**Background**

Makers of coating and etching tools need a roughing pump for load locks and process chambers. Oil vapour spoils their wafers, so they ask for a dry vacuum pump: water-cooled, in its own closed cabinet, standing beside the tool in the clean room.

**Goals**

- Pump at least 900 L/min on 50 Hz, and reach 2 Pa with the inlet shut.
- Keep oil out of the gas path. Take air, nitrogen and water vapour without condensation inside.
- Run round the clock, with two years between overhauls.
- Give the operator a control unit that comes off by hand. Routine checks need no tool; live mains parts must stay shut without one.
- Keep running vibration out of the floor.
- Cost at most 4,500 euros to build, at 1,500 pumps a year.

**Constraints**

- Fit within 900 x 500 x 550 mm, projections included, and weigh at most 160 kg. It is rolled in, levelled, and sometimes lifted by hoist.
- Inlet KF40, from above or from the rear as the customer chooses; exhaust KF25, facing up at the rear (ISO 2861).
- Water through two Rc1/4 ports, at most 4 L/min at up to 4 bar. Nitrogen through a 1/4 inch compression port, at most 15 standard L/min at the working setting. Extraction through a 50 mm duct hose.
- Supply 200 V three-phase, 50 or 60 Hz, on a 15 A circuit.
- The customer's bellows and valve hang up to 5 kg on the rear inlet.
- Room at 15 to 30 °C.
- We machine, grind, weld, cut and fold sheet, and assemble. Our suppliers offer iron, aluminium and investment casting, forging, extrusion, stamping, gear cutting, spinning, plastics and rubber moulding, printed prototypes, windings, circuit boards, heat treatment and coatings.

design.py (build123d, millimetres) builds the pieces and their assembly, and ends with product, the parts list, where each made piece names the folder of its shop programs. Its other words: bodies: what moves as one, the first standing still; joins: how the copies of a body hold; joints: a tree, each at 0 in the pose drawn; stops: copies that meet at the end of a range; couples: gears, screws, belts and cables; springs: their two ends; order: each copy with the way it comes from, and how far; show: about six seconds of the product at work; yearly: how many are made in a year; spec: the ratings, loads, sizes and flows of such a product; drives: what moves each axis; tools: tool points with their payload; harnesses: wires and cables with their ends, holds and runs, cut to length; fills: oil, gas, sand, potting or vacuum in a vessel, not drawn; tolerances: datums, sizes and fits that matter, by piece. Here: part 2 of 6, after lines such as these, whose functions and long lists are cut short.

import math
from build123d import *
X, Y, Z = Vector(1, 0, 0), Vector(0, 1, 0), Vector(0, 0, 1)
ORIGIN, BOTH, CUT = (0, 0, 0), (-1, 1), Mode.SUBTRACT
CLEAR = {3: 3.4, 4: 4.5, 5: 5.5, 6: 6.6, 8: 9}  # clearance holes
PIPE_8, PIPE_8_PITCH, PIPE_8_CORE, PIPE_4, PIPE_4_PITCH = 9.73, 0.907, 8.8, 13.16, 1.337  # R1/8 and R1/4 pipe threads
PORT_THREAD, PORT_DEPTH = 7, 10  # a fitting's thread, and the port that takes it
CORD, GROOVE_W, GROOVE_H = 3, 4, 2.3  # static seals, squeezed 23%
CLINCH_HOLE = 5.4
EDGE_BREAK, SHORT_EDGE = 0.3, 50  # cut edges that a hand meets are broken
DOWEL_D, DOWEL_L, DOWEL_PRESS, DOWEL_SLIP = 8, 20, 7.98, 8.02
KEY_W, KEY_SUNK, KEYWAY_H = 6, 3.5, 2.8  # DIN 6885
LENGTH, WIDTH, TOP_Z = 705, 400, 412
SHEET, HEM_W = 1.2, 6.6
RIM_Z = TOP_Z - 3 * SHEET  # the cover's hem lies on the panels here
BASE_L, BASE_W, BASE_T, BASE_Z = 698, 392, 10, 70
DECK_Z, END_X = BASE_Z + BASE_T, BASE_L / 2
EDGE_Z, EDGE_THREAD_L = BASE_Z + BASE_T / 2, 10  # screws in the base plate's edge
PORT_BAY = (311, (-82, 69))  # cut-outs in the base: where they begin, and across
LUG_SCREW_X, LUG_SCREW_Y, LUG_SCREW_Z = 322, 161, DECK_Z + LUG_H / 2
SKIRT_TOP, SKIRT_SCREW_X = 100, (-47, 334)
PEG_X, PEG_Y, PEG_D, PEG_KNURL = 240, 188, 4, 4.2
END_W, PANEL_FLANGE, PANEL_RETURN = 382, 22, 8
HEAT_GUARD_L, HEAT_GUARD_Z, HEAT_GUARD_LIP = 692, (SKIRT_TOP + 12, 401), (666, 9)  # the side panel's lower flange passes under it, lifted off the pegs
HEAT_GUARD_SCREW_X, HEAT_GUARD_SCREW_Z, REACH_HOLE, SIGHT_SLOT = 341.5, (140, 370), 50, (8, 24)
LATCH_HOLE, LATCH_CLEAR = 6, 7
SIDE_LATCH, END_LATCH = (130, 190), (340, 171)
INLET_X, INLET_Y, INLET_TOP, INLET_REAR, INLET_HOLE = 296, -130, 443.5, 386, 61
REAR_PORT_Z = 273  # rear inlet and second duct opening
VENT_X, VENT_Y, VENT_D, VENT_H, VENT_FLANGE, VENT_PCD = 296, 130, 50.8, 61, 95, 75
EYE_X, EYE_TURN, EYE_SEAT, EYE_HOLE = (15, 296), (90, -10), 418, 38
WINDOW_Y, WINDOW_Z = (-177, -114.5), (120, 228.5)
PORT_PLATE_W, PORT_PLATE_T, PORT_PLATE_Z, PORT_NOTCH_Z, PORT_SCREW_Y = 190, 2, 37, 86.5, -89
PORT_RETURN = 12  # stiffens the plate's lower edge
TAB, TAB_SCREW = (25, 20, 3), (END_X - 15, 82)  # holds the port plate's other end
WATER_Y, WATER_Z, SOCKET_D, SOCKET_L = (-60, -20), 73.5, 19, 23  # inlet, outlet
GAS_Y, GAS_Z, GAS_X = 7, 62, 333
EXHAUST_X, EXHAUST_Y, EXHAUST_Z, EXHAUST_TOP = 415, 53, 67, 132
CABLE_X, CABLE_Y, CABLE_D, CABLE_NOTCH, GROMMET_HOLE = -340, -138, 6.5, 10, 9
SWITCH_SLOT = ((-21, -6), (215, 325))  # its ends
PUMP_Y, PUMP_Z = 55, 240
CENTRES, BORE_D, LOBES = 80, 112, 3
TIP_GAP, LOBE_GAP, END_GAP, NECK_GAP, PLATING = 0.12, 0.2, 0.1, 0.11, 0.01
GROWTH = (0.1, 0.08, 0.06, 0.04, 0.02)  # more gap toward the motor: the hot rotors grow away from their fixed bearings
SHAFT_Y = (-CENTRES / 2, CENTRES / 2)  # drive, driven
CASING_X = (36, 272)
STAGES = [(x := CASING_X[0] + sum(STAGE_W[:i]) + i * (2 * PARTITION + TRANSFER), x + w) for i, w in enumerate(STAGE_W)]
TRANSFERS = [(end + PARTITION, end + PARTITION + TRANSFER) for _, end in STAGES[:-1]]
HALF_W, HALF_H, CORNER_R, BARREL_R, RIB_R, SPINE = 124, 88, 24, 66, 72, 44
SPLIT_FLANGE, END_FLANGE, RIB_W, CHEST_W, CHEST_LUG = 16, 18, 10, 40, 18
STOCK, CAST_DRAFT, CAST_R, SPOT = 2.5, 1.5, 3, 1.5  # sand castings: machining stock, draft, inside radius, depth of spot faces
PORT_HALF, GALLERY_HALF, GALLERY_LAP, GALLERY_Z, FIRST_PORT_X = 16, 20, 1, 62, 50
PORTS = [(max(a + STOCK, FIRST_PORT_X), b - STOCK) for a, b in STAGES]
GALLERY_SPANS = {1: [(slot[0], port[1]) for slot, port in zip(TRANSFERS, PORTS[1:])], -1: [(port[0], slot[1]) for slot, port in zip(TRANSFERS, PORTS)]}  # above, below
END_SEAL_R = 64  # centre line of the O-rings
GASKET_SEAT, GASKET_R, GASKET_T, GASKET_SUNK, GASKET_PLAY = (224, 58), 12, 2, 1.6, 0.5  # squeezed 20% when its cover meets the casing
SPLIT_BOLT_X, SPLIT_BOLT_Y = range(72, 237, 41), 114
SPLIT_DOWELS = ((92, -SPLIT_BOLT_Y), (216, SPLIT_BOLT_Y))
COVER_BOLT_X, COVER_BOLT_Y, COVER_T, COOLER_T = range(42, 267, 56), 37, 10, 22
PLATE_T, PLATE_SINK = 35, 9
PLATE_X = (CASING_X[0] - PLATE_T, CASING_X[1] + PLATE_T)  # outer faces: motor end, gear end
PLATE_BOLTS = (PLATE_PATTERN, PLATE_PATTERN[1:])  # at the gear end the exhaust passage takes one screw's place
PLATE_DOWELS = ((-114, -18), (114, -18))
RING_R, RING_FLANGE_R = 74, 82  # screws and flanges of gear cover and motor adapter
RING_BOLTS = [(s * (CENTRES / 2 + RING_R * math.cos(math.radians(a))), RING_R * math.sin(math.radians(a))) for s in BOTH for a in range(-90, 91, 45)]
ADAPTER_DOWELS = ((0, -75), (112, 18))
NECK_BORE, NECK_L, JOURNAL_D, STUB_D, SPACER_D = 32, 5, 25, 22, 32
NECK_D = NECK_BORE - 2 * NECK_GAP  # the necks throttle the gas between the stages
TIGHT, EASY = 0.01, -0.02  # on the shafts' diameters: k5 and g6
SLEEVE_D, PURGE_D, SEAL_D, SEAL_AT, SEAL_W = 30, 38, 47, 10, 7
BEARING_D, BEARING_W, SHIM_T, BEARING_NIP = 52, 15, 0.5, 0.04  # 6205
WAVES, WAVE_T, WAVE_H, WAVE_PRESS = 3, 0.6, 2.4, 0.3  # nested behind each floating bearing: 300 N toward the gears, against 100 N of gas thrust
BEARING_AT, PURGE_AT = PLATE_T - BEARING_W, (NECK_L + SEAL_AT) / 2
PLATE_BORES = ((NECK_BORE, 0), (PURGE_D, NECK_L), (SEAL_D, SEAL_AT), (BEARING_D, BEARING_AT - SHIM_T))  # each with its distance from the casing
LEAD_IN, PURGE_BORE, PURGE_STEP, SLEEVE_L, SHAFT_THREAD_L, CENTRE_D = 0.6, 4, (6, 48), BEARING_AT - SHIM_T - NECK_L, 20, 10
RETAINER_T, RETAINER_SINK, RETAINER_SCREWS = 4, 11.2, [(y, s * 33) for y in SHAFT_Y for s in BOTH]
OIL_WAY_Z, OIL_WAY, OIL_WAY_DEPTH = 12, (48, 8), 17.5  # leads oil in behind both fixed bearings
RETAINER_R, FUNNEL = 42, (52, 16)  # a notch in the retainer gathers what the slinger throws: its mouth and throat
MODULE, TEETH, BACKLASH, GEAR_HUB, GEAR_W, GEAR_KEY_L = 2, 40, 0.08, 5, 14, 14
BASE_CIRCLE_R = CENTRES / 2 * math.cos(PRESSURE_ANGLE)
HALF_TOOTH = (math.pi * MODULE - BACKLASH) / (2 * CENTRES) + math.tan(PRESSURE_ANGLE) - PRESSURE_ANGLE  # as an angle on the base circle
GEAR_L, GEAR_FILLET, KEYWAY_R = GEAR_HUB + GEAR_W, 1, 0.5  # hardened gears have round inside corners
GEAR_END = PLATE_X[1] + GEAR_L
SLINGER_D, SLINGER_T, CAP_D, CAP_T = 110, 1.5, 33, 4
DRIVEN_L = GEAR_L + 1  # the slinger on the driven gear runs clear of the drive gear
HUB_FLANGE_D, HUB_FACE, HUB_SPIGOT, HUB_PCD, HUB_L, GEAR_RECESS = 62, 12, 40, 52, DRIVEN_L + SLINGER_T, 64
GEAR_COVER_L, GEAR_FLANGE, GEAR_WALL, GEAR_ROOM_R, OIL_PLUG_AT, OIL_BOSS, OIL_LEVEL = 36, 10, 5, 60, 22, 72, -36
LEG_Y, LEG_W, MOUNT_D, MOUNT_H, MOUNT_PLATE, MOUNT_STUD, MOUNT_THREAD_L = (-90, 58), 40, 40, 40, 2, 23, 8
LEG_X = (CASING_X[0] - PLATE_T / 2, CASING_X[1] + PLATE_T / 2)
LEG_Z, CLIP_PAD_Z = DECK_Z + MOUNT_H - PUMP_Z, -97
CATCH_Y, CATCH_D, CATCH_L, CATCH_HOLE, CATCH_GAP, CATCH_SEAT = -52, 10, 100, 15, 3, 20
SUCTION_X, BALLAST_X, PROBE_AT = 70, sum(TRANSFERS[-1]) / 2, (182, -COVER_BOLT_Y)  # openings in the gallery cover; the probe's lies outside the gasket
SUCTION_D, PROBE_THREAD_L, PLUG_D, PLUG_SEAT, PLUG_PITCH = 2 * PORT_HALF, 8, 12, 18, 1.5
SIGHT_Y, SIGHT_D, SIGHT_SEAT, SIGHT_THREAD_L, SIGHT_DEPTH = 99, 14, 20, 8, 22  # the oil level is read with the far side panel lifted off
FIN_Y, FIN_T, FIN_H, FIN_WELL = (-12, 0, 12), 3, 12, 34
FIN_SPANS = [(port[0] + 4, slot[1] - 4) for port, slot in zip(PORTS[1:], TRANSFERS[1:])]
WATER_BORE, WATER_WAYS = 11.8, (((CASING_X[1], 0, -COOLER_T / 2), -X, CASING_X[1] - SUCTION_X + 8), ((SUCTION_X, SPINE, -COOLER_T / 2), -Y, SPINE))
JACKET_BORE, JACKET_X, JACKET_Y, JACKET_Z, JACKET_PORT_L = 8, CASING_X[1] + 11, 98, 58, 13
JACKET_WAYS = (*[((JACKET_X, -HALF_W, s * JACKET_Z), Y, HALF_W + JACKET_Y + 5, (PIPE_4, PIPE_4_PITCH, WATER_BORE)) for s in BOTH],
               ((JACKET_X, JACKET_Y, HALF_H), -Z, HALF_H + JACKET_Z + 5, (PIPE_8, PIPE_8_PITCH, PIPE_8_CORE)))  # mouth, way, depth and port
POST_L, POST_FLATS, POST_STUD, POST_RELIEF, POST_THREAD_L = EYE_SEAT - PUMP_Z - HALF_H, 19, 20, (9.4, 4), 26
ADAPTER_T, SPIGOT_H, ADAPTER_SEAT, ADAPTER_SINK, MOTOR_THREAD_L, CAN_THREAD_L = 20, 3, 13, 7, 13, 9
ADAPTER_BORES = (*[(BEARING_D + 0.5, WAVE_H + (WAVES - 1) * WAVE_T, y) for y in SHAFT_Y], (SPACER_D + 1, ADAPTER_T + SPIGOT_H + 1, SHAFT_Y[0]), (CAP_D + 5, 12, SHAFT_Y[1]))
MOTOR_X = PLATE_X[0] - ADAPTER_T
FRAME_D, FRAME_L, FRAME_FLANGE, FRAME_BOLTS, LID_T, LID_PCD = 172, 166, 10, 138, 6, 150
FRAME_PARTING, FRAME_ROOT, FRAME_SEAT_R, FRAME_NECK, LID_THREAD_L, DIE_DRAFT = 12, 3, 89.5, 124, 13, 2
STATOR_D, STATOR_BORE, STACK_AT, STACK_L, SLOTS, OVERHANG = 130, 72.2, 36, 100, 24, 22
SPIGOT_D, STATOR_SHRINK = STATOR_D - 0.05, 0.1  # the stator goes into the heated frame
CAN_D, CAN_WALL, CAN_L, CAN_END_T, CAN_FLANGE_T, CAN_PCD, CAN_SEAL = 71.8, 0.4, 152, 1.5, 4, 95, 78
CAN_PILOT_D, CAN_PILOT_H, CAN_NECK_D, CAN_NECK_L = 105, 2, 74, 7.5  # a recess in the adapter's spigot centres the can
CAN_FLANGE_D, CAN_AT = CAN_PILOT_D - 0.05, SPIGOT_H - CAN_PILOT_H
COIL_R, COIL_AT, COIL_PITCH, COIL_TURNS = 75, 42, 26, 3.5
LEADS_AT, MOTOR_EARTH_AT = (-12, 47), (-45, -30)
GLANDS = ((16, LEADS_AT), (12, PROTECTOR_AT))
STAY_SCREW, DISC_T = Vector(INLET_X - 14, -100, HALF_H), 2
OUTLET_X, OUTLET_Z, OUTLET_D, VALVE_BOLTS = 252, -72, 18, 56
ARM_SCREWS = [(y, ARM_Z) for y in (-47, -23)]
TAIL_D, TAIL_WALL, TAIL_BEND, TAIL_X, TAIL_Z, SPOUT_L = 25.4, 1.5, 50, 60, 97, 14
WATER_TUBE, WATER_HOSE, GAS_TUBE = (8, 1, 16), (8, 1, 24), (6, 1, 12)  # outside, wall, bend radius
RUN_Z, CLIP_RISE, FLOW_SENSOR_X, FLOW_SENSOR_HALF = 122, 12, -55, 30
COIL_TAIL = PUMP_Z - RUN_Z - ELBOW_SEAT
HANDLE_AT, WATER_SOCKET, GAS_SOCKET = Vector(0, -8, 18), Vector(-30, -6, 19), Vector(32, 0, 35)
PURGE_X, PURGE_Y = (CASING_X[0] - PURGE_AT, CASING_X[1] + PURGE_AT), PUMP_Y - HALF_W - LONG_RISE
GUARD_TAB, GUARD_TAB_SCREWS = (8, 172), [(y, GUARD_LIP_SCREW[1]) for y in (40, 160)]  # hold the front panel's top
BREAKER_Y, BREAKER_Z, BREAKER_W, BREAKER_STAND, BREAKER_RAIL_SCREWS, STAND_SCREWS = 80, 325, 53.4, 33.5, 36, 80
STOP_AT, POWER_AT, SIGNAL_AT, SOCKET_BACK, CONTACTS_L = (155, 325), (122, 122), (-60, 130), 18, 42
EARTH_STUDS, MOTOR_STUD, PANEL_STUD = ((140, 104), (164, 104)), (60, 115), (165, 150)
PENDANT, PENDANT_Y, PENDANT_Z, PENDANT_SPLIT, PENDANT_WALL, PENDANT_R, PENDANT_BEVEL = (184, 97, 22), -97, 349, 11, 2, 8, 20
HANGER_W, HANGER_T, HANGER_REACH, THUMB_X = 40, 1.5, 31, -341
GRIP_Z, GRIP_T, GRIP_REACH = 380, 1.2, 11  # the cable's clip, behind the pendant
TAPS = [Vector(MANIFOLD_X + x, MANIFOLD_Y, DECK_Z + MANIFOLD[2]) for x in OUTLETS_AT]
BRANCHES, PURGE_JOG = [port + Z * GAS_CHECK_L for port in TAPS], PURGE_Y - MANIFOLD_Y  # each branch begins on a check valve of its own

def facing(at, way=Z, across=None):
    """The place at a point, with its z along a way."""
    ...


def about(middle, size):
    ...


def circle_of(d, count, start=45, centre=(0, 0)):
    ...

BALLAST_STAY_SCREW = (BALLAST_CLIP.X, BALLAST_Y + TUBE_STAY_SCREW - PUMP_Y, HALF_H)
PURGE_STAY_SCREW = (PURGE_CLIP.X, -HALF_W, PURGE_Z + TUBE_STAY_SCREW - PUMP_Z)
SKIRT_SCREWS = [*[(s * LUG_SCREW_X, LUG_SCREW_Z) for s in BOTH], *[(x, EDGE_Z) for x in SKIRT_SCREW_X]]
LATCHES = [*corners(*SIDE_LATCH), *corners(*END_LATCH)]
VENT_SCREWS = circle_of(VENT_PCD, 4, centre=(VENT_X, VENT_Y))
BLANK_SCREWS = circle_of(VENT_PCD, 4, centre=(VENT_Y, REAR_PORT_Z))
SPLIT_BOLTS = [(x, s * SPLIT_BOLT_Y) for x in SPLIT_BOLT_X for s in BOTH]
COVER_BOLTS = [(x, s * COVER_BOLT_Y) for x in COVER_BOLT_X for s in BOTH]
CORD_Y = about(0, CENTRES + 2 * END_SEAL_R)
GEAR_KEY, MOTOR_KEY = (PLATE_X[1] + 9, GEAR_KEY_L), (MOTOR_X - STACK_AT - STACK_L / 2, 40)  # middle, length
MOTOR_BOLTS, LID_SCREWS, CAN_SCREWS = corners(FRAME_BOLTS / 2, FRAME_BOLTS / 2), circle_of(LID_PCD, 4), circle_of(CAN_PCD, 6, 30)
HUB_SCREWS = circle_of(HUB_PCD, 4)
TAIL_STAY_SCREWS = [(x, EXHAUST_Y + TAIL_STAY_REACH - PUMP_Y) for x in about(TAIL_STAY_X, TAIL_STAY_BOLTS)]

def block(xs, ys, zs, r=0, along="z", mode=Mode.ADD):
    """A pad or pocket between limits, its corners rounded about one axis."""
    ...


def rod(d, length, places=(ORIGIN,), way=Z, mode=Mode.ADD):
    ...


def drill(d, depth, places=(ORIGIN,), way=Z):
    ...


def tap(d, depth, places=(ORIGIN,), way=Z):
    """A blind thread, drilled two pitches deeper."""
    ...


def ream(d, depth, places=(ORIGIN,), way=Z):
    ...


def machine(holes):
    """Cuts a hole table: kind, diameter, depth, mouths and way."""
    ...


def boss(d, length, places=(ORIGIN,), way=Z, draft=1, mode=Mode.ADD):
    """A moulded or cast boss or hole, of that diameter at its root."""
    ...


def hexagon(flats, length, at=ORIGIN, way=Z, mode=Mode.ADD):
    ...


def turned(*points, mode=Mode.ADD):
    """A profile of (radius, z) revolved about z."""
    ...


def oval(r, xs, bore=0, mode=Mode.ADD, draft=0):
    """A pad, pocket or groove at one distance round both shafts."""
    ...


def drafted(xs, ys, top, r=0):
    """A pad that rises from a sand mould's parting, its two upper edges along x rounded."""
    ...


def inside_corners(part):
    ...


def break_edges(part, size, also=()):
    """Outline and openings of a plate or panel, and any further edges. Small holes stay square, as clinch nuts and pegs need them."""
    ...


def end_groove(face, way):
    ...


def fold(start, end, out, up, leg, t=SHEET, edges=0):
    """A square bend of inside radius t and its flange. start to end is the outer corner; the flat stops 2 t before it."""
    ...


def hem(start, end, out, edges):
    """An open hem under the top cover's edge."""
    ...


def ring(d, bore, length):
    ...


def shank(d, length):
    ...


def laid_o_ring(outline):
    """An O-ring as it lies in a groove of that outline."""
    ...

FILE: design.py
def make_mount_base():
    with BuildPart() as plate:
        rod(MOUNT_D, MOUNT_PLATE)
        rod(14, 13)
        tap(8, MOUNT_THREAD_L)
    return plate.part


def make_mount_rubber():
    with BuildPart() as rubber:
        rod(MOUNT_D, MOUNT_H - 2 * MOUNT_PLATE, [(0, 0, MOUNT_PLATE)])
        drill(14, 13)
    return rubber.part


def make_mount_top():
    with BuildPart() as plate:
        rod(MOUNT_D, MOUNT_PLATE, [(0, 0, MOUNT_H)], -Z)
        rod(8, MOUNT_STUD, [(0, 0, MOUNT_H)])
    return plate.part


def make_catch_bolt():  # DIN 6921
    with BuildPart() as bolt:
        turned((0, 0), (11.1, 0), (11.1, 1.5), (7, 3), (0, 3))
        hexagon(15, 9.2)
        shank(CATCH_D, CATCH_L)
    return bolt.part


# ======== Cabinet
def make_skirt(edges=EDGE_BREAK):
    """Origin: the middle of its lower edge, on the face that lies on the base."""
    high, half = SKIRT_TOP - BASE_Z, END_X - 0.5
    with BuildPart() as skirt:
        block((-half, half), (-SHEET, 0), (0, high - 2 * SHEET))
        fold((-half, -SHEET, high), (half, -SHEET, high), Z, Y, 16)
        drill(CLEAR[4], SHEET, [(x, 0, z - BASE_Z) for x, z in SKIRT_SCREWS], -Y)
        drill(PEG_D, SHEET, [(s * PEG_X, BASE_W / 2 - PEG_Y, high) for s in BOTH], -Z)
        break_edges(skirt.part, edges)
    return skirt.part


def make_panel_peg():
    with BuildPart() as peg:
        turned((0, -0.5), (3, -0.5), (3, 0), (PEG_KNURL / 2, 0), (PEG_KNURL / 2, SHEET), (PEG_D / 2, SHEET), (PEG_D / 2, 6), (1, 8), (0, 8))
    return peg.part


def make_side_panel(edges=EDGE_BREAK):
    """Origin: the middle of its lower edge, on the outer face."""
    high, half, bend = RIM_Z - SKIRT_TOP, LENGTH / 2, 2 * SHEET
    short = END_X - PANEL_FLANGE
    with BuildPart() as panel:
        block((bend - half, half - bend), (0, SHEET), (bend, high - bend))
        for side in BOTH:
            fold((side * half, 0, bend), (side * half, 0, high - bend), X * side, Y, PANEL_RETURN, edges=edges)
        fold((-short, 0, high), (short, 0, high), Z, Y, PANEL_FLANGE)
        fold((bend - half, 0, 0), (half - bend, 0, 0), -Z, Y, 18, edges=edges)
        for side in BOTH:  # clear of the end panels
            block((side * short, side * (half - bend)), (PANEL_RETURN, 18), (0, bend), mode=CUT)
        drill(LATCH_HOLE, SHEET, [(s * SIDE_LATCH[0], WIDTH / 2 - SIDE_LATCH[1], high) for s in BOTH], -Z)
        drill(PEG_D + 0.3, SHEET, [(s * PEG_X, WIDTH / 2 - PEG_Y, 0) for s in BOTH])
        break_edges(panel.part, edges)
    return panel.part


def end_panel(side):
    """The blank of both end panels. Origin: on the floor, under the inner face."""
    half, bend, face = END_W / 2, 2 * SHEET, side * SHEET
    with BuildPart() as panel:
        block((0, face), (bend - half, half - bend), (DECK_Z, RIM_Z - bend))
        block((0, face), about(0, BASE_W - 2), (DECK_Z, SKIRT_TOP - 2))
        fold((face, bend - half, RIM_Z), (face, half - bend, RIM_Z), Z, X * -side, PANEL_FLANGE)
        for s in BOTH:
            fold((face, s * half, SKIRT_TOP + 3), (face, s * half, RIM_Z - bend), Y * s, X * -side, 15)
            drill(CLINCH_HOLE, SHEET, [(side * (HEAT_GUARD_SCREW_X - END_X), s * half, z) for z in HEAT_GUARD_SCREW_Z], Y * -s)
        drill(CLEAR[4], SHEET, [(0, s * LUG_SCREW_Y, LUG_SCREW_Z) for s in BOTH], X * side)
        drill(LATCH_HOLE, SHEET, [(side * (END_LATCH[0] - END_X), s * END_LATCH[1], RIM_Z) for s in BOTH], -Z)
    return panel.part


def make_rear_panel(edges=EDGE_BREAK):
    with BuildPart() as panel:
        add(end_panel(1))
        drill(INLET_HOLE, SHEET, [(0, INLET_Y, REAR_PORT_Z)], X)
        drill(VENT_D - 2 * SHEET, SHEET, [(0, VENT_Y, REAR_PORT_Z)], X)
        drill(CLINCH_HOLE, SHEET, [(0, y, z) for y, z in BLANK_SCREWS], X)
        block((0, SHEET), WINDOW_Y, WINDOW_Z, mode=CUT)
        block((0, SHEET), PORT_BAY[1], (DECK_Z, PORT_NOTCH_Z), mode=CUT)
        break_edges(panel.part, edges)
    return panel.part


def make_front_panel(edges=EDGE_BREAK):
    with BuildPart() as panel:
        add(end_panel(-1))
        block((-SHEET, 0), *SWITCH_SLOT, mode=CUT)
        block((-SHEET, 0), about(BREAKER_Y, BREAKER_W + 1.6), about(BREAKER_Z, 47), mode=CUT)
        for d, at in ((22.5, STOP_AT), (30.5, POWER_AT), (20.5, SIGNAL_AT)):
            drill(d, SHEET, [(0, *at)], -X)
        block((3, PANEL_FLANGE + 5), about(CABLE_Y, CABLE_NOTCH + 4), (RIM_Z - SHEET, RIM_Z), 3, mode=CUT)
        drill(6, SHEET, [(THUMB_X + END_X, PENDANT_Y, RIM_Z)], -Z)
        drill(4, SHEET, [(0, CABLE_Y + GRIP_REACH, GRIP_Z)], -X)
        drill(5, SHEET, [(0, *PANEL_STUD)], -X)
        drill(CLEAR[5], SHEET, [(0, *at) for at in GUARD_TAB_SCREWS], -X)
        break_edges(panel.part, edges)
    return panel.part


def heat_guard():
    """The blank of both guards, which keep hands off the hot pump when a side panel is off. Origin: on the floor, under the middle of the face that lies on the end panels."""
    (low, high), bend, (lip_l, lip) = HEAT_GUARD_Z, 2 * SHEET, HEAT_GUARD_LIP
    with BuildPart() as guard:
        block(about(0, HEAT_GUARD_L), (-SHEET, 0), (low + bend, high - bend))
        for z, out in ((low, -Z), (high, Z)):
            fold((-lip_l / 2, -SHEET, z), (lip_l / 2, -SHEET, z), out, Y, lip)
        drill(CLEAR[4], SHEET, [(s * HEAT_GUARD_SCREW_X, 0, z) for s in BOTH for z in HEAT_GUARD_SCREW_Z], -Y)
    return guard.part


def make_ballast_guard(edges=EDGE_BREAK):
    """Fingers reach the ballast valve's handle through its hole."""
    with BuildPart() as guard:
        add(heat_guard())
        drill(REACH_HOLE, SHEET, [(TAPS[0].X, 0, BRANCHES[0].Z + HANDLE_AT.Z + 10)], -Y)
        break_edges(guard.part, edges)
    return guard.part


def make_sight_guard(edges=EDGE_BREAK):
    """Its slot shows the oil level, and is too narrow for a finger."""
    wide, high = SIGHT_SLOT
    with BuildPart() as guard:
        add(heat_guard())
        block(about(-PLATE_X[1] - OIL_PLUG_AT, wide), (-SHEET, 0), about(PUMP_Z + OIL_LEVEL, high), 3, "y", CUT)
        break_edges(guard.part, edges)
    return guard.part


def make_top_cover(edges=EDGE_BREAK):
    """Origin: the middle of its upper face."""
    a, b = LENGTH / 2, WIDTH / 2
    with BuildPart() as cover:
        block(about(0, LENGTH - 3 * SHEET), about(0, WIDTH - 3 * SHEET), (-SHEET, 0))
        for s in BOTH:
            hem((1.5 * SHEET - a, s * b, 0), (a - 1.5 * SHEET, s * b, 0), Y * s, edges)
            hem((s * a, HEM_W + 0.4 - b, 0), (s * a, b - HEM_W - 0.4, 0), X * s, edges)
        with BuildSketch():
            with Locations((-a, CABLE_Y)):
                SlotCenterToCenter(2 * (a + CABLE_X), CABLE_NOTCH)
        extrude(amount=-3 * SHEET, mode=CUT)
        drill(INLET_HOLE, SHEET, [(INLET_X, INLET_Y)], -Z)
        drill(VENT_D - 2 * SHEET, SHEET, [(VENT_X, VENT_Y)], -Z)
        drill(EYE_HOLE, SHEET, [(x, PUMP_Y) for x in EYE_X], -Z)
        drill(LATCH_CLEAR, SHEET, LATCHES, -Z)
        drill(CLINCH_HOLE, SHEET, [*VENT_SCREWS, (THUMB_X, PENDANT_Y)], -Z)
        break_edges(cover.part, edges)
    return cover.part


def make_push_latch():
    grip, r = 4 * SHEET, LATCH_HOLE / 2
    with BuildPart() as latch:
        turned((0, 10), (5.5, 10), (5.8, 9), (3.8, 7), (3.2, 4), (3.2, 2), (6, 1.6), (7, 0.8), (7, 0),
               (r - 0.05, 0), (r - 0.05, -grip), (r + 0.4, -grip), (r - 0.8, -grip - 4), (0, -grip - 4))
    return latch.part


def vent_disc(bore):
    with BuildPart() as disc:
        add(ring(VENT_FLANGE, bore, SHEET))
        drill(CLEAR[4], SHEET, circle_of(VENT_PCD, 4))
    return disc.part


def make_vent_flange():
    return vent_disc(VENT_D)


def make_vent_blank():
    return vent_disc(0)


def make_vent_stub():  # takes a 50 mm duct hose
    return ring(VENT_D, VENT_D - 2 * SHEET, VENT_H)


def make_port_plate():
    """Origin: on the floor, under the face that lies on the base."""
    thick, notch = (0, PORT_PLATE_T), TAIL_D + 6
    with BuildPart() as plate:
        block(thick, about(0, PORT_PLATE_W), (PORT_PLATE_Z + 2 * PORT_PLATE_T, DECK_Z - 0.5))
        fold(*[(PORT_PLATE_T, y, PORT_PLATE_Z) for y in about(0, PORT_PLATE_W)], -Z, -X, PORT_RETURN, PORT_PLATE_T)
        block(thick, (PORT_BAY[1][0] + 0.5, EXHAUST_Y), (BASE_Z, PORT_NOTCH_Z - 0.5))
        block(thick, about(EXHAUST_Y, notch), (EXHAUST_Z, PORT_NOTCH_Z), mode=CUT)
        drill(notch, PORT_PLATE_T, [(0, EXHAUST_Y, EXHAUST_Z)], X)
        drill(SOCKET_D, PORT_PLATE_T, [(0, y, WATER_Z) for y in WATER_Y], X)
        drill(11.5, PORT_PLATE_T, [(0, GAS_Y, GAS_Z)], X)
        drill(CLEAR[4], PORT_PLATE_T, [(0, PORT_SCREW_Y, EDGE_Z)], X)
    return plate.part


def make_port_plate_tab():
    """Origin: its screw hole, on the face under the base."""
    reach = END_X - TAB_SCREW[0]
    with BuildPart() as tab:
        block((reach - TAB[0], reach), about(0, TAB[1]), (-TAB[2], 0))
        drill(CLEAR[4], TAB[2], way=-Z)
    return tab.part


POST_TIP = [(4.8, -POST_STUD), (6, 1.2 - POST_STUD), (6, -POST_RELIEF[1])]


def make_lifting_post():
    with BuildPart() as post:
        hexagon(POST_FLATS, POST_L)
        rod(*POST_RELIEF, way=-Z)
        turned((0, -POST_STUD), *POST_TIP, (0, -POST_RELIEF[1]))
        tap(12, POST_THREAD_L, [(0, 0, POST_L)], -Z)
    return post.part


def make_eye_bolt():  # JIS B 1168 M12
    with BuildPart() as eye:
        turned((0, 0), (12.5, 0), (12.5, 4), (8, 10), (0, 10))
        with Locations(facing((0, 0, 26), Y, Z)):
            Torus(20, 5)
        shank(12, 22)
    return eye.part


# ======== Pump block
def casing_outside(side):
    """As cast, split face down."""
    (x0, x1), top, wide = CASING_X, HALF_H + STOCK, (-HALF_W, HALF_W)
    with BuildPart() as hoop:
        oval(RIB_R, CASING_X)
    with BuildPart() as casing:
        oval(BARREL_R, CASING_X)
        split(bisect_by=Plane.XY)
        add([hoop.part & drafted(about(x + SPLIT_BOLT_X.step / 2, RIB_W), wide, top) for x in SPLIT_BOLT_X[:-1]])
        add(drafted(CASING_X, wide, SPLIT_FLANGE + SPOT))
        add(drafted(CASING_X, about(0, 2 * (SPINE + STOCK)), top))
        for flange in ((x0 - 2 * STOCK, x0 + END_FLANGE), (x1 - END_FLANGE, x1 + 2 * STOCK)):
            add(drafted(flange, wide, top, CORNER_R))
        if side < 0:  # exhaust chest, and a lug for the valve's lower bolt
            chest, face = (OUTLET_X - CHEST_W / 2 - STOCK, x1 + 2 * STOCK), -HALF_W - 2 * STOCK
            add(drafted(chest, (face, 0), top))
            add(drafted(chest, (face, CHEST_LUG - HALF_W), VALVE_BOLTS / 2 + 8 - OUTLET_Z))
        fillet(inside_corners(casing.part).filter_by(lambda edge: edge.center().Y > CORNER_R / 2 - HALF_W or edge.center().X < SPLIT_BOLT_X[-1]), CAST_R)
    return casing.part


def casing_core(side):
    """Gas crosses each stage downward, and climbs to the next through the slot in the partition."""
    begin, end, top = CASING_X[0] - 4 * STOCK, CASING_X[1] + 4 * STOCK, HALF_H + 4 * STOCK
    with BuildPart() as core:
        for a, b in ((begin, STAGES[0][1]), *STAGES[1:]):
            disc = ring(BORE_D - 2 * STOCK, 0, b - a - 2 * STOCK)
            with Locations(*[facing((a + STOCK, y, 0), X, -Z) for y in SHAFT_Y]):
                add(disc.solid().fillet(2, disc.edges().filter_by(GeomType.CIRCLE)))
        rod(NECK_BORE - 2 * STOCK, end - begin, [(begin, y, 0) for y in SHAFT_Y], X)
        for a, b in GALLERY_SPANS[side]:
            block((a - GALLERY_LAP, b + GALLERY_LAP), (-GALLERY_HALF, GALLERY_HALF), (GALLERY_Z, top))
            fillet(core.edges(Select.LAST), CAST_R)
        for span in (*PORTS, *TRANSFERS):
            block(span, (-PORT_HALF, PORT_HALF), (-top, top), CAST_R)
    return core.part


def casing_half(side):
    """The casing above (1) or below (-1) the shafts."""
    (x0, x1), top = CASING_X, side * HALF_H
    casting = casing_outside(side) - casing_core(side)
    with BuildPart() as casing:
        add(casting if side > 0 else casting.mirror(Plane.XY))
        block(CASING_X, (-HALF_W, HALF_W), (0, 2 * top), mode=Mode.INTERSECT)
        block(CASING_X, (CHEST_LUG + CAST_R - HALF_W if side < 0 else -HALF_W, HALF_W), (top, 2 * top), mode=CUT)
        for y in SHAFT_Y:
            drill(NECK_BORE, x1 - x0, [(x0, y, 0)], X)
            for a, b in STAGES:
                drill(BORE_D, b - a, [(a, y, 0)], X)
        block(about((x0 + x1) / 2, GASKET_SEAT[0]), about(0, GASKET_SEAT[1]), (top, top - side * GASKET_SUNK), GASKET_R, mode=CUT)
        for y in CORD_Y if side < 0 else ():
            block(CASING_X, about(y, GROOVE_W), (-GROOVE_H, 0), mode=CUT)
        machine(casing_holes(side))
    return casing.part


def casing_holes(side):
    up, ends = Z * side, tuple(zip(CASING_X, (X, -X)))
    holes = [("tap", 6, 16, [(x, y, side * HALF_H) for x, y in COVER_BOLTS], -up),
             *[("tap", 8, END_FLANGE + 3, [(x, y, z) for y, z in bolts if z * side > 0], inward) for (x, inward), bolts in zip(ends, PLATE_BOLTS)]]
    if side > 0:
        return [*holes, ("drill", CLEAR[8], SPLIT_FLANGE + 2 * SPOT, SPLIT_BOLTS, up), ("ream", DOWEL_SLIP, SPLIT_FLANGE + DOWEL_D, SPLIT_DOWELS, up),
                ("spot", 14, 4 * SPOT, [(x, y, SPLIT_FLANGE + 4 * SPOT) for x, y in SPLIT_BOLTS], -up)]
    return [*holes, ("tap", 8, SPLIT_FLANGE + 4, SPLIT_BOLTS, up), ("ream", DOWEL_PRESS, DOWEL_L / 2, SPLIT_DOWELS, up),
            *[("ream", DOWEL_PRESS, DOWEL_L / 2, [(x, y, z) for y, z in PLATE_DOWELS], inward) for x, inward in ends],
            ("drill", OUTLET_D, HALF_W, [(OUTLET_X, -HALF_W, OUTLET_Z)], Y), ("tap", 6, 10, [(OUTLET_X, -HALF_W, z) for z in about(OUTLET_Z, VALVE_BOLTS)], Y)]


def make_upper_casing():
    return casing_half(1)


def make_lower_casing():
    return casing_half(-1)


def plate_casting(end):
    """Drawn from the face toward the casing. The edges that carry something have stock."""
    extra = STOCK + 1
    with BuildPart() as plate:
        with BuildSketch(Plane.YZ.offset(-STOCK)) as outline:
            with Locations((-extra / 2, extra / 2)):
                RectangleRounded(2 * HALF_W + extra, 2 * HALF_H + extra, CORNER_R)
            with Locations(*[(y - extra / 2, LEG_Z - extra) for y in LEG_Y]):
                Rectangle(LEG_W + extra, HALF_H, align=(Align.CENTER, Align.MIN))
            fillet(outline.vertices().filter_by(lambda corner: corner.Y < CORNER_R / 2 - HALF_H), 2 * CAST_R)
        extrude(amount=PLATE_T + 2 * STOCK, taper=CAST_DRAFT)
    return Pos(CASING_X[end], 0, 0) * (plate.part if end else plate.part.mirror(Plane.YZ))


def plate_holes(end):
    inner, outer, out = CASING_X[end], PLATE_X[end], X * BOTH[end]
    bolts = [(outer, y, z) for y, z in PLATE_BOLTS[end]]
    holes = [("drill", CLEAR[8], PLATE_T, bolts, -out), ("spot", 14, PLATE_SINK, bolts, -out),
             ("ream", DOWEL_SLIP, PLATE_T + LEAD_IN, [(inner, y, z) for y, z in PLATE_DOWELS], out),
             ("tap", 6, 15, [(outer, y, z) for y, z in RING_BOLTS], -out), ("tap", 12, 24, [(EYE_X[end], 0, HALF_H)], -Z),
             ("tap", 8, MOUNT_STUD + 2, [(LEG_X[end], y, LEG_Z) for y in LEG_Y], Z),
             ("spot", CATCH_SEAT, STOCK, [(LEG_X[end], CATCH_Y, -HALF_H)], Z), ("tap", CATCH_D, 16, [(LEG_X[end], CATCH_Y, STOCK - HALF_H)], Z)]
    if end:
        return [*holes, ("tap", 5, 12, [(outer, y, z) for y, z in RETAINER_SCREWS], -X), ("tap", 6, 11, [STAY_SCREW], -Z)]
    return [*holes, ("ream", DOWEL_PRESS, DOWEL_L / 2, [(outer, y, z) for y, z in ADAPTER_DOWELS], X),
            ("tap", 6, 15, [(outer, y - PUMP_Y, z - PUMP_Z) for y, z in ARM_SCREWS], X), ("tap", 5, 10, [BALLAST_STAY_SCREW], -Z),
            ("tap", 5, 10, [(LEG_X[end], LEG_Y[0] - LEG_W / 2, RUN_Z + CLIP_RISE - PUMP_Z)], Y), ("tap", 5, 10, [PURGE_STAY_SCREW], Y)]


def bearing_plate(end):
    """The plate at the motor end (0) or the gear end (1): throttle gap, purge gallery, lip seal and bearing for each shaft."""
    side, inner, outer = BOTH[end], CASING_X[end], PLATE_X[end]
    out, casting = X * side, plate_casting(end)
    with BuildPart() as plate:
        add(casting)
        block((inner, outer), (-HALF_W, HALF_W), (LEG_Z, HALF_H), mode=Mode.INTERSECT)
        if end:
            for mouth, way, length, (thread, _, core) in JACKET_WAYS:
                for d, depth in ((JACKET_BORE, length), (core, JACKET_PORT_L), (thread, PORT_DEPTH)):
                    drill(d, depth, [mouth], way)
            with BuildSketch(Plane.YZ.offset(outer)):
                with Locations((0, OIL_WAY_Z)):
                    SlotOverall(*OIL_WAY)
            extrude(amount=-OIL_WAY_DEPTH, mode=CUT)
        else:
            block((inner, outer), (-HALF_W, LEG_Y[0] - LEG_W / 2), (LEG_Z, CLIP_PAD_Z), mode=CUT)
        for d, begins in PLATE_BORES:
            drill(d, PLATE_T - begins, [(outer, y, 0) for y in SHAFT_Y], -out)
        for d, mouth in ((SEAL_D, BEARING_AT - SHIM_T), (BEARING_D, PLATE_T)):
            boss(d + 2 * LEAD_IN, LEAD_IN, [(inner + side * mouth, y, 0) for y in SHAFT_Y], -out, 45, CUT)
        for d, depth in ((PURGE_BORE, HALF_W + SHAFT_Y[1]), PURGE_STEP, (PIPE_8_CORE, PORT_DEPTH + 2), (PIPE_8, PORT_DEPTH)):
            drill(d, depth, [(PURGE_X[end], -HALF_W, 0)], Y)
        end_groove(inner, side)
        machine(plate_holes(end))
    return plate.part


def make_motor_end_plate():
    return bearing_plate(0)


def make_gear_end_plate():
    return bearing_plate(1)


def make_gallery_cover():
    with BuildPart() as cover:
        block(CASING_X, (-SPINE, SPINE), (0, COVER_T), 4)
        drill(CLEAR[6], COVER_T, COVER_BOLTS)
        drill(SUCTION_D, COVER_T, [(SUCTION_X, 0)])
        drill(PIPE_8, COVER_T, [(BALLAST_X, 0)])
        drill(6, COVER_T, [PROBE_AT])
    return cover.part


def cooler_casting(stock=0):
    with BuildPart() as cooler:
        block(CASING_X, (-SPINE, SPINE), (-COOLER_T - stock, stock), 4)
        for begin, end in FIN_SPANS:
            block((begin - 3, end + 3), about(0, FIN_WELL), (-1, stock), 3, mode=CUT)
            for y in FIN_Y:
                block((begin, end), about(y, FIN_T), (-1, FIN_H), 1)
        fillet(cooler.edges().filter_by_position(Axis.Z, -1.1, -0.9), 0.8)
    return cooler.part


def make_interstage_cooler():
    """Shuts the lower galleries; its fins stand in the gas between the stages, and water runs along under them."""
    with BuildPart() as cooler:
        add(cooler_casting())
        drill(CLEAR[6], COOLER_T, COVER_BOLTS, -Z)
        tap(6, COOLER_T / 2, [(x, y, -COOLER_T) for x, y in TAIL_STAY_SCREWS])
        for mouth, way, depth in WATER_WAYS:
            drill(WATER_BORE, depth, [mouth], way)
            drill(PIPE_4, PORT_DEPTH, [mouth], way)
    return cooler.part


def lobe_profile():
    """Circular tips through the pitch points, and the hollows that the mate's tips sweep out; both stand back by half the gap between the lobes."""
    back = LOBE_GAP / 2
    pitch, tip, half = CENTRES / 2, BORE_D / 2 - TIP_GAP + back, math.pi / (2 * LOBES)
    centre = (tip**2 - pitch**2) / (2 * (tip - pitch * math.cos(half)))
    radius, hollow = tip - centre, []
    for i in range(-12, 13):
        turn = half * math.copysign(abs(i / 12) ** 1.6, i)
        mate = Vector(CENTRES - centre * math.cos(turn), -centre * math.sin(turn))
        point = mate + (Vector(pitch, 0) - mate).normalized() * (radius + back)
        hollow.append(point.rotate(Axis.Z, math.degrees(turn)))
    with BuildSketch(mode=Mode.PRIVATE) as profile:
        with BuildLine():
            for lobe in range(LOBES):
                at, step = 360 * lobe / LOBES, 180 / LOBES
                ThreePointArc(hollow[-1].rotate(Axis.Z, at - step), Vector(tip - back, 0).rotate(Axis.Z, at), hollow[0].rotate(Axis.Z, at + step))
                Spline(*[p.rotate(Axis.Z, at + step) for p in hollow])
        make_face()
    return profile.sketch


def shaft_end(face, way, *steps):
    """A stepped shaft from its free end to the lobes, as (radius, z); each step is a diameter and the place where it ends."""
    points = []
    for d, end in steps:
        if not points or d / 2 - points[-1][0] > LEAD_IN:
            points.append((d / 2 - LEAD_IN, face))
        points += [(d / 2, face + way * LEAD_IN), (d / 2, end)]
        face = end
    return points


NECKS, LOBE_SPANS = (CASING_X[0] - NECK_L, CASING_X[1] + NECK_L), [(a + END_GAP + grown, b - END_GAP) for (a, b), grown in zip(STAGES, GROWTH)]
MOTOR_SIDE = ((JOURNAL_D + TIGHT, NECKS[0]), (NECK_D, LOBE_SPANS[0][0]))
GEAR_SHAFT = (GEAR_END - 1, -1, (STUB_D + EASY, PLATE_X[1] - 0.5), (JOURNAL_D + TIGHT, NECKS[1]), (NECK_D, LOBE_SPANS[-1][1]))

# Each rotor: its end and steps at the motor, the same at the gears, and its keyseats
DRIVE_ROTOR = ((MOTOR_X - STACK_AT - STACK_L + 1, 1, (STUB_D + EASY, MOTOR_X - STACK_AT + 1), (JOURNAL_D + EASY, PLATE_X[0]), *MOTOR_SIDE),
               GEAR_SHAFT, (GEAR_KEY, MOTOR_KEY))
DRIVEN_ROTOR = ((PLATE_X[0] + 1, 1, *MOTOR_SIDE), GEAR_SHAFT, (GEAR_KEY,))


def rotor(motor_end, gear_end, keys):
    """Five sets of lobes cast in one with their shaft, which lies along z. The gear's keyseat is cut in phase with them."""
    outline, profile = [*shaft_end(*motor_end), *reversed(shaft_end(*gear_end))], lobe_profile()
    with BuildPart() as piece:
        turned((0, motor_end[0]), *outline, (0, gear_end[0]))
        for a, b in LOBE_SPANS:
            extrude(Plane.XY.offset(a) * profile, b - a, dir=Z)
        for face, way, *_ in (motor_end, gear_end):
            tap(8, SHAFT_THREAD_L, [(0, 0, face)], Z * way)
            boss(CENTRE_D, 2, [(0, 0, face)], Z * way, 30, CUT)  # centre hole
        for middle, length in keys:
            with BuildSketch(Plane(origin=(0, STUB_D / 2 - KEY_SUNK, middle), x_dir=Z, z_dir=Y)):
                SlotOverall(length, KEY_W)
            extrude(amount=KEY_W, mode=CUT)
    return piece.part


def make_drive_rotor():
    return rotor(*DRIVE_ROTOR)


def make_driven_rotor():
    return rotor(*DRIVEN_ROTOR)


SLEEVE = [(SLEEVE_D / 2 - LEAD_IN, SLEEVE_L), (SLEEVE_D / 2, SLEEVE_L - 2), (SLEEVE_D / 2, 0)]


def make_seal_sleeve():
    r = JOURNAL_D / 2
    with BuildPart() as sleeve:
        turned((r + LEAD_IN, 0), (r, LEAD_IN), (r, SLEEVE_L), *SLEEVE)
    return sleeve.part


def make_lip_seal():
    r, out = SLEEVE_D / 2, SEAL_D / 2 + 0.05  # pressed in
    with BuildPart() as seal:
        turned((r + 1.5, 0), (out, 0), (out, SEAL_W), (out - 2, SEAL_W), (out - 2, 2), (r + 2.5, 2), (r + 1.2, 6), (r, 6), (r, 4.5))
    return seal.part


def make_bearing_inner_ring():
    return ring(33.6, JOURNAL_D, BEARING_W)


def make_bearing_outer_ring():
    return ring(BEARING_D, 33.8, BEARING_W)


def make_rotor_shim():
    """Chosen at assembly: at the gears it shares out the rotor's end gaps, at the motor it sets the preload."""
    return ring(SPACER_D, JOURNAL_D + 0.1, SHIM_T)


def make_bearing_shim():
    """Chosen at assembly, so that the fixed bearing's outer ring stands proud of the plate and the retainer clamps it; drawn into the ring by that nip."""
    return ring(BEARING_D - 0.2, 42, SHIM_T + BEARING_NIP)


def make_wave_washer():
    """Preloads a floating bearing: 4.8 high when free, it gives 100 N at 2.4. The nest is drawn into the adapter, on which it presses."""
    rise, turns = (WAVE_H + WAVE_PRESS - WAVE_T) / 2, [math.radians(a) for a in range(0, 360, 10)]
    rims = [Edge.make_spline([(r * math.cos(a), r * math.sin(a), rise * (1 + math.cos(3 * a))) for a in turns], periodic=True) for r in (21.75, 25.8)]
    with BuildPart() as washer:
        extrude(Face.make_surface_from_curves(*rims), WAVE_T, dir=Z)
    return washer.part


def make_bearing_retainer():
    mouth, throat = (width / 2 for width in FUNNEL)
    with BuildPart() as retainer:
        oval(RETAINER_R, (0, RETAINER_T))
        with BuildSketch(Plane.YZ) as funnel:
            Polygon((-throat, OIL_WAY_Z), (throat, OIL_WAY_Z), (mouth, RETAINER_R), (-mouth, RETAINER_R), align=None)
            fillet(funnel.vertices().group_by(Axis.Y)[0], 3)
        extrude(amount=RETAINER_T, mode=CUT)
        drill(45, RETAINER_T, [(0, y, 0) for y in SHAFT_Y], X)
        with Locations(*[facing((RETAINER_T, y, z), X) for y, z in RETAINER_SCREWS]):
            CounterSinkHole(CLEAR[5] / 2, RETAINER_SINK / 2, counter_sink_angle=90)
    return retainer.part


def make_retainer_screw():  # ISO 10642
    with BuildPart() as screw:
        turned((0, 0), (5.6, 0), (2.5, -3.1), (0, -3.1))
        shank(5, 12)
        hexagon(3, 2.2, way=-Z, mode=CUT)
    return screw.part


def gear_teeth(phase, length):
    base, root, tip = BASE_CIRCLE_R, CENTRES / 2 - 1.25 * MODULE, CENTRES / 2 + MODULE

    def flank(r, side):
        slope = math.acos(min(base / r, 1))
        half = HALF_TOOTH - math.tan(slope) + slope
        return Vector(r * math.cos(half), side * r * math.sin(half))

    radii = [base + (tip - base) * (i / 4) ** 1.5 for i in range(5)]
    with BuildPart() as gear:
        with BuildSketch(Plane.XY.offset(GEAR_HUB)):
            with BuildLine(mode=Mode.PRIVATE) as tooth:
                for side in BOTH:
                    Line(flank(root, side), flank(base, side))
                    Spline(*[flank(r, side) for r in radii])
                ThreePointArc(flank(tip, -1), (tip, 0), flank(tip, 1))
                RadiusArc(flank(root, 1), flank(root, -1).rotate(Axis.Z, 360 / TEETH), -root)
            make_face([edge.rotate(Axis.Z, phase + 360 * i / TEETH) for i in range(TEETH) for edge in tooth.edges()])
        extrude(amount=length - GEAR_HUB)
    return gear.part


def keyway(length, r=0):
    block(about(0, KEY_W), (0, STUB_D / 2 + KEYWAY_H), (0, length), r, mode=CUT)


def make_drive_gear():
    """Keyed on its shaft, with the keyway under a tooth."""
    teeth = gear_teeth(0, GEAR_L)
    with BuildPart() as gear:
        add(teeth)
        rod(CAP_D, GEAR_HUB)
        fillet(gear.edges().filter_by(lambda edge: edge.is_closed).sort_by(Axis.Z)[-1], GEAR_FILLET)
        drill(STUB_D, GEAR_L)
        keyway(GEAR_L, KEYWAY_R)
    return gear.part


def make_driven_gear():
    """Its wide holes let it turn on the timing hub until the lobes' gaps are equal; then the screws clamp it."""
    teeth = gear_teeth(180 / TEETH, DRIVEN_L)
    with BuildPart() as gear:
        add(teeth)
        drill(GEAR_RECESS, HUB_FACE)
        fillet(gear.edges().filter_by(lambda edge: edge.is_closed).sort_by(Axis.Z)[-1], GEAR_FILLET)
        drill(HUB_SPIGOT, DRIVEN_L)
        drill(CLEAR[6], DRIVEN_L, HUB_SCREWS)
    return gear.part


HUB_NECK = [(CAP_D / 2, 0), (CAP_D / 2, GEAR_HUB), (HUB_FLANGE_D / 2, GEAR_HUB)]
HUB_SEAT = [((HUB_SPIGOT + EASY) / 2, HUB_L), ((HUB_SPIGOT + EASY) / 2, HUB_FACE), (HUB_FLANGE_D / 2 - LEAD_IN, HUB_FACE), (HUB_FLANGE_D / 2, HUB_FACE - LEAD_IN)]
HUB_BORE = [(CAP_D / 2 + 0.25, HUB_L), (CAP_D / 2 + 0.25, GEAR_L), (STUB_D / 2, GEAR_L), (STUB_D / 2, 0)]


def make_timing_hub():
    """Keyed on the driven shaft; its spigot centres gear and slinger."""
    with BuildPart() as hub:
        turned(*HUB_NECK, *reversed(HUB_SEAT), *HUB_BORE)
        keyway(HUB_L)
        drill(5, HUB_FACE, HUB_SCREWS)
    return hub.part


def make_oil_slinger():
    with BuildPart() as slinger:
        add(ring(SLINGER_D, HUB_SPIGOT + 0.2, SLINGER_T))
        drill(CLEAR[5], SLINGER_T, HUB_SCREWS)
        drill(6, SLINGER_T, circle_of(SLINGER_D - 12, 8))
    return slinger.part


def make_shaft_cap():
    return ring(CAP_D, CLEAR[8], CAP_T)


def gear_cover_casting():  # its crown stays as cast, and leaves the pump room to sway before the rear panel's screws
    with BuildPart() as cover:
        with BuildSketch(Plane.YZ) as outline:  # with bosses for filler, drain and sight glass
            SlotCenterToCenter(CENTRES, 2 * (GEAR_ROOM_R + GEAR_WALL + CAST_R))
            Rectangle(PLUG_SEAT + 12, 2 * (OIL_BOSS + STOCK))
            square = outline.vertices(Select.LAST)
            with Locations((0, OIL_LEVEL)):
                Rectangle(SIGHT_Y + STOCK, SIGHT_SEAT + 6, align=(Align.MIN, Align.CENTER))
            fillet(square + outline.vertices(Select.LAST), CAST_R)
        extrude(amount=GEAR_COVER_L, taper=CAST_DRAFT)
        fillet(cover.edges().group_by(Axis.X)[-1], SPOT)
        oval(RING_FLANGE_R, (-STOCK, GEAR_FLANGE + SPOT), draft=CAST_DRAFT)
        oval(GEAR_ROOM_R, (-STOCK, GEAR_COVER_L - GEAR_WALL), mode=CUT)
        fillet(inside_corners(cover.part), CAST_R)
    return cover.part


def make_gear_cover():
    with BuildPart() as cover:
        add(gear_cover_casting())
        split(bisect_by=Plane.YZ)
        end_groove(0, 1)
        drill(CLEAR[6], GEAR_FLANGE, [(0, y, z) for y, z in RING_BOLTS], X)
        drill(11, GEAR_COVER_L, [(GEAR_FLANGE, y, z) for y, z in RING_BOLTS], X)
        drill(PLUG_D, 2 * OIL_BOSS, [(OIL_PLUG_AT, 0, -OIL_BOSS)])
        for side in BOTH:
            drill(PLUG_SEAT, 10, [(OIL_PLUG_AT, 0, side * OIL_BOSS)], Z * side)
        for d, depth, way in ((SIGHT_SEAT, 10, Y), (SIGHT_D, SIGHT_DEPTH, -Y)):
            drill(d, depth, [(OIL_PLUG_AT, SIGHT_Y, OIL_LEVEL)], way)
    return cover.part


def make_oil_plug():  # DIN 908
    with BuildPart() as plug:
        rod(17, 3)
        shank(12, 12)
        hexagon(6, 7, (0, 0, 3), -Z, CUT)
    return plug.part


def make_sight_glass():
    with BuildPart() as glass:
        rod(SIGHT_SEAT - 1, 2)
        hexagon(16, 6)
        shank(SIGHT_D, SIGHT_THREAD_L)
        drill(11, 1.5, [(0, 0, 6)], -Z)
        drill(10, SIGHT_THREAD_L, way=-Z)
    return glass.part


def make_end_o_ring():
    return laid_o_ring(SlotCenterToCenter(CENTRES, 2 * END_SEAL_R))


GASKET_OUTLINE = (about(sum(CASING_X) / 2, GASKET_SEAT[0] - 2 * GASKET_PLAY), about(0, GASKET_SEAT[1] - 2 * GASKET_PLAY), GASKET_R - GASKET_PLAY)
GASKET_WINDOWS = {side: [((a - GALLERY_LAP, b + GALLERY_LAP), (-GALLERY_HALF, GALLERY_HALF), CAST_R) for a, b in (port, *GALLERY_SPANS[side])]
                  for side, port in ((1, PORTS[0]), (-1, PORTS[-1]))}


def gallery_gasket(side):
    """Its rim keeps the air out, and its rungs part each stage from the next."""
    xs, ys, r = GASKET_OUTLINE
    with BuildPart() as gasket:
        block(xs, ys, (0, GASKET_T), r)
        for xs, ys, r in GASKET_WINDOWS[side]:
            block(xs, ys, (0, GASKET_T), r, mode=CUT)
    return gasket.part


def make_gallery_gasket():
    return gallery_gasket(1)


def make_cooler_gasket():
    return gallery_gasket(-1)


def make_split_cord():
    """Cut 1 longer than its groove, so that its ends press on the end O-rings; a dab of vacuum sealant fills each corner."""
    return ring(CORD, 0, CASING_X[1] - CASING_X[0])


# ======== Canned motor
def adapter_casting():
    """Drawn from the face toward the pump."""
    with BuildPart() as adapter:
        with BuildSketch(Plane(origin=(STOCK, 0, 0), x_dir=Y, z_dir=-X)):
            SlotCenterToCenter(CENTRES, 2 * RING_FLANGE_R + 2)
            with Locations((SHAFT_Y[0], 0)):
                RectangleRounded(2 * RING_FLANGE_R + 2, 2 * RING_FLANGE_R + 2, 14)
        extrude(amount=ADAPTER_T + 2 * STOCK, taper=CAST_DRAFT)
        boss(STATOR_D + 2 * STOCK + 2 * SPIGOT_H, SPIGOT_H, [(-ADAPTER_T - STOCK, SHAFT_Y[0], 0)], -X, 45)
    return adapter.part


def make_motor_adapter():
    """Shuts the floating bearings and carries can and frame. Origin: on the face toward the pump."""
    back, axis = -ADAPTER_T, SHAFT_Y[0]
    face = back - CAN_AT
    with BuildPart() as adapter:
        add(adapter_casting())
        block((back, 0), (-HALF_W, HALF_W), (-HALF_H, HALF_H), mode=Mode.INTERSECT)
        rod(SPIGOT_D, SPIGOT_H, [(back, axis, 0)], -X)
        drill(CAN_PILOT_D, CAN_PILOT_H, [(face, axis, 0)], -X)
        with BuildSketch(Plane.YZ.offset(face)):
            with Locations((axis, 0)):
                Circle((CAN_SEAL + CORD + GROOVE_W) / 2)
                Circle((CAN_SEAL + CORD - GROOVE_W) / 2, mode=CUT)
        extrude(amount=GROOVE_H, mode=CUT)
        end_groove(0, -1)
        for d, depth, y in ADAPTER_BORES:
            drill(d, depth, [(0, y, 0)], -X)
        drill(CLEAR[6], ADAPTER_T, [(back, y, z) for y, z in RING_BOLTS], X)
        drill(ADAPTER_SEAT, ADAPTER_SINK, [(back, y, z) for y, z in RING_BOLTS], X)
        ream(DOWEL_SLIP, ADAPTER_T, [(0, y, z) for y, z in ADAPTER_DOWELS], -X)
        tap(8, MOTOR_THREAD_L, [(back, axis + y, z) for y, z in MOTOR_BOLTS], X)
        tap(4, CAN_THREAD_L, [(face, axis + y, z) for y, z in CAN_SCREWS], X)
    return adapter.part


def coil(bore):
    """A left-hand helix with both tails hanging down."""
    start = (-COIL_R, 0, COIL_AT)
    with BuildPart() as tube:
        with BuildSketch(Plane(origin=start, x_dir=(1, 0, 1), z_dir=Y), mode=Mode.PRIVATE) as section:
            Circle(WATER_TUBE[0] / 2)
            if bore:
                Circle(bore / 2, mode=CUT)
        path = Edge.make_helix(COIL_PITCH, COIL_PITCH / 2, COIL_R, (0, 0, COIL_AT), lefthand=True).rotate(Axis.Z, 180)
        half_turn = sweep(section.sketch, path, is_frenet=True, mode=Mode.PRIVATE)
        with Locations(*[Pos(0, 0, i * COIL_PITCH / 2) * Rot(0, 0, 180 * i) for i in range(round(2 * COIL_TURNS))]):
            add(half_turn)
        tail = extrude(section.sketch, COIL_TAIL, dir=-Y, mode=Mode.PRIVATE)
        with Locations(ORIGIN, (2 * COIL_R, 0, COIL_TURNS * COIL_PITCH)):
            add(tail)
    return tube.part


def make_cooling_coil():
    return coil(WATER_TUBE[0] - 2 * WATER_TUBE[1])


def motor_frame_outside(stock=0):
    barrel, collar = FRAME_D / 2, FRAME_D / 2 + FRAME_ROOT
    with BuildPart() as frame:
        with BuildSketch(Plane(origin=(0, 0, FRAME_PARTING), x_dir=X, z_dir=-Z)):
            RectangleRounded(2 * RING_FLANGE_R, 2 * RING_FLANGE_R, 13)
            Circle(collar)
        extrude(amount=FRAME_PARTING + stock, taper=DIE_DRAFT)
        with BuildSketch(Plane.XZ):
            with BuildLine():
                wall = Polyline((collar, FRAME_PARTING), (0, FRAME_PARTING), (0, FRAME_L + stock), (barrel, FRAME_L + stock), (barrel, FRAME_PARTING + FRAME_ROOT))
                TangentArc(wall @ 1, wall @ 0, tangent=wall % 1)
            make_face()
        revolve(axis=Axis.Z)
    return frame.part


FRAME_BORE = [(STATOR_D / 2 + 0.5, 0), (STATOR_D / 2, 0.8), (STATOR_D / 2, STACK_AT + STACK_L), (FRAME_NECK / 2, STACK_AT + STACK_L), (FRAME_NECK / 2, FRAME_L)]


def make_motor_frame():
    """Aluminium cast round the stainless coil. One bore takes the stator and the adapter's spigot."""
    room, outside = coil(0), motor_frame_outside()
    with BuildPart() as frame:
        add(outside)
        turned((0, 0), *FRAME_BORE, (0, FRAME_L), mode=CUT)
        turned((FRAME_SEAT_R, FRAME_FLANGE), (FRAME_D, FRAME_FLANGE), (FRAME_D, FRAME_PARTING), (FRAME_SEAT_R, FRAME_PARTING), mode=CUT)  # the bolts' seats
        drill(CLEAR[8], FRAME_FLANGE, MOTOR_BOLTS)
        tap(5, LID_THREAD_L, [(x, y, FRAME_L) for x, y in LID_SCREWS], -Z)
        add(room, mode=CUT)
    return frame.part


def make_motor_lid():
    with BuildPart() as lid:
        rod(FRAME_D - 2, LID_T)
        drill(CLEAR[5], LID_T, LID_SCREWS)
        for d, at in GLANDS:
            drill(d, LID_T, [at])
        drill(5, LID_T, [MOTOR_EARTH_AT])
    return lid.part
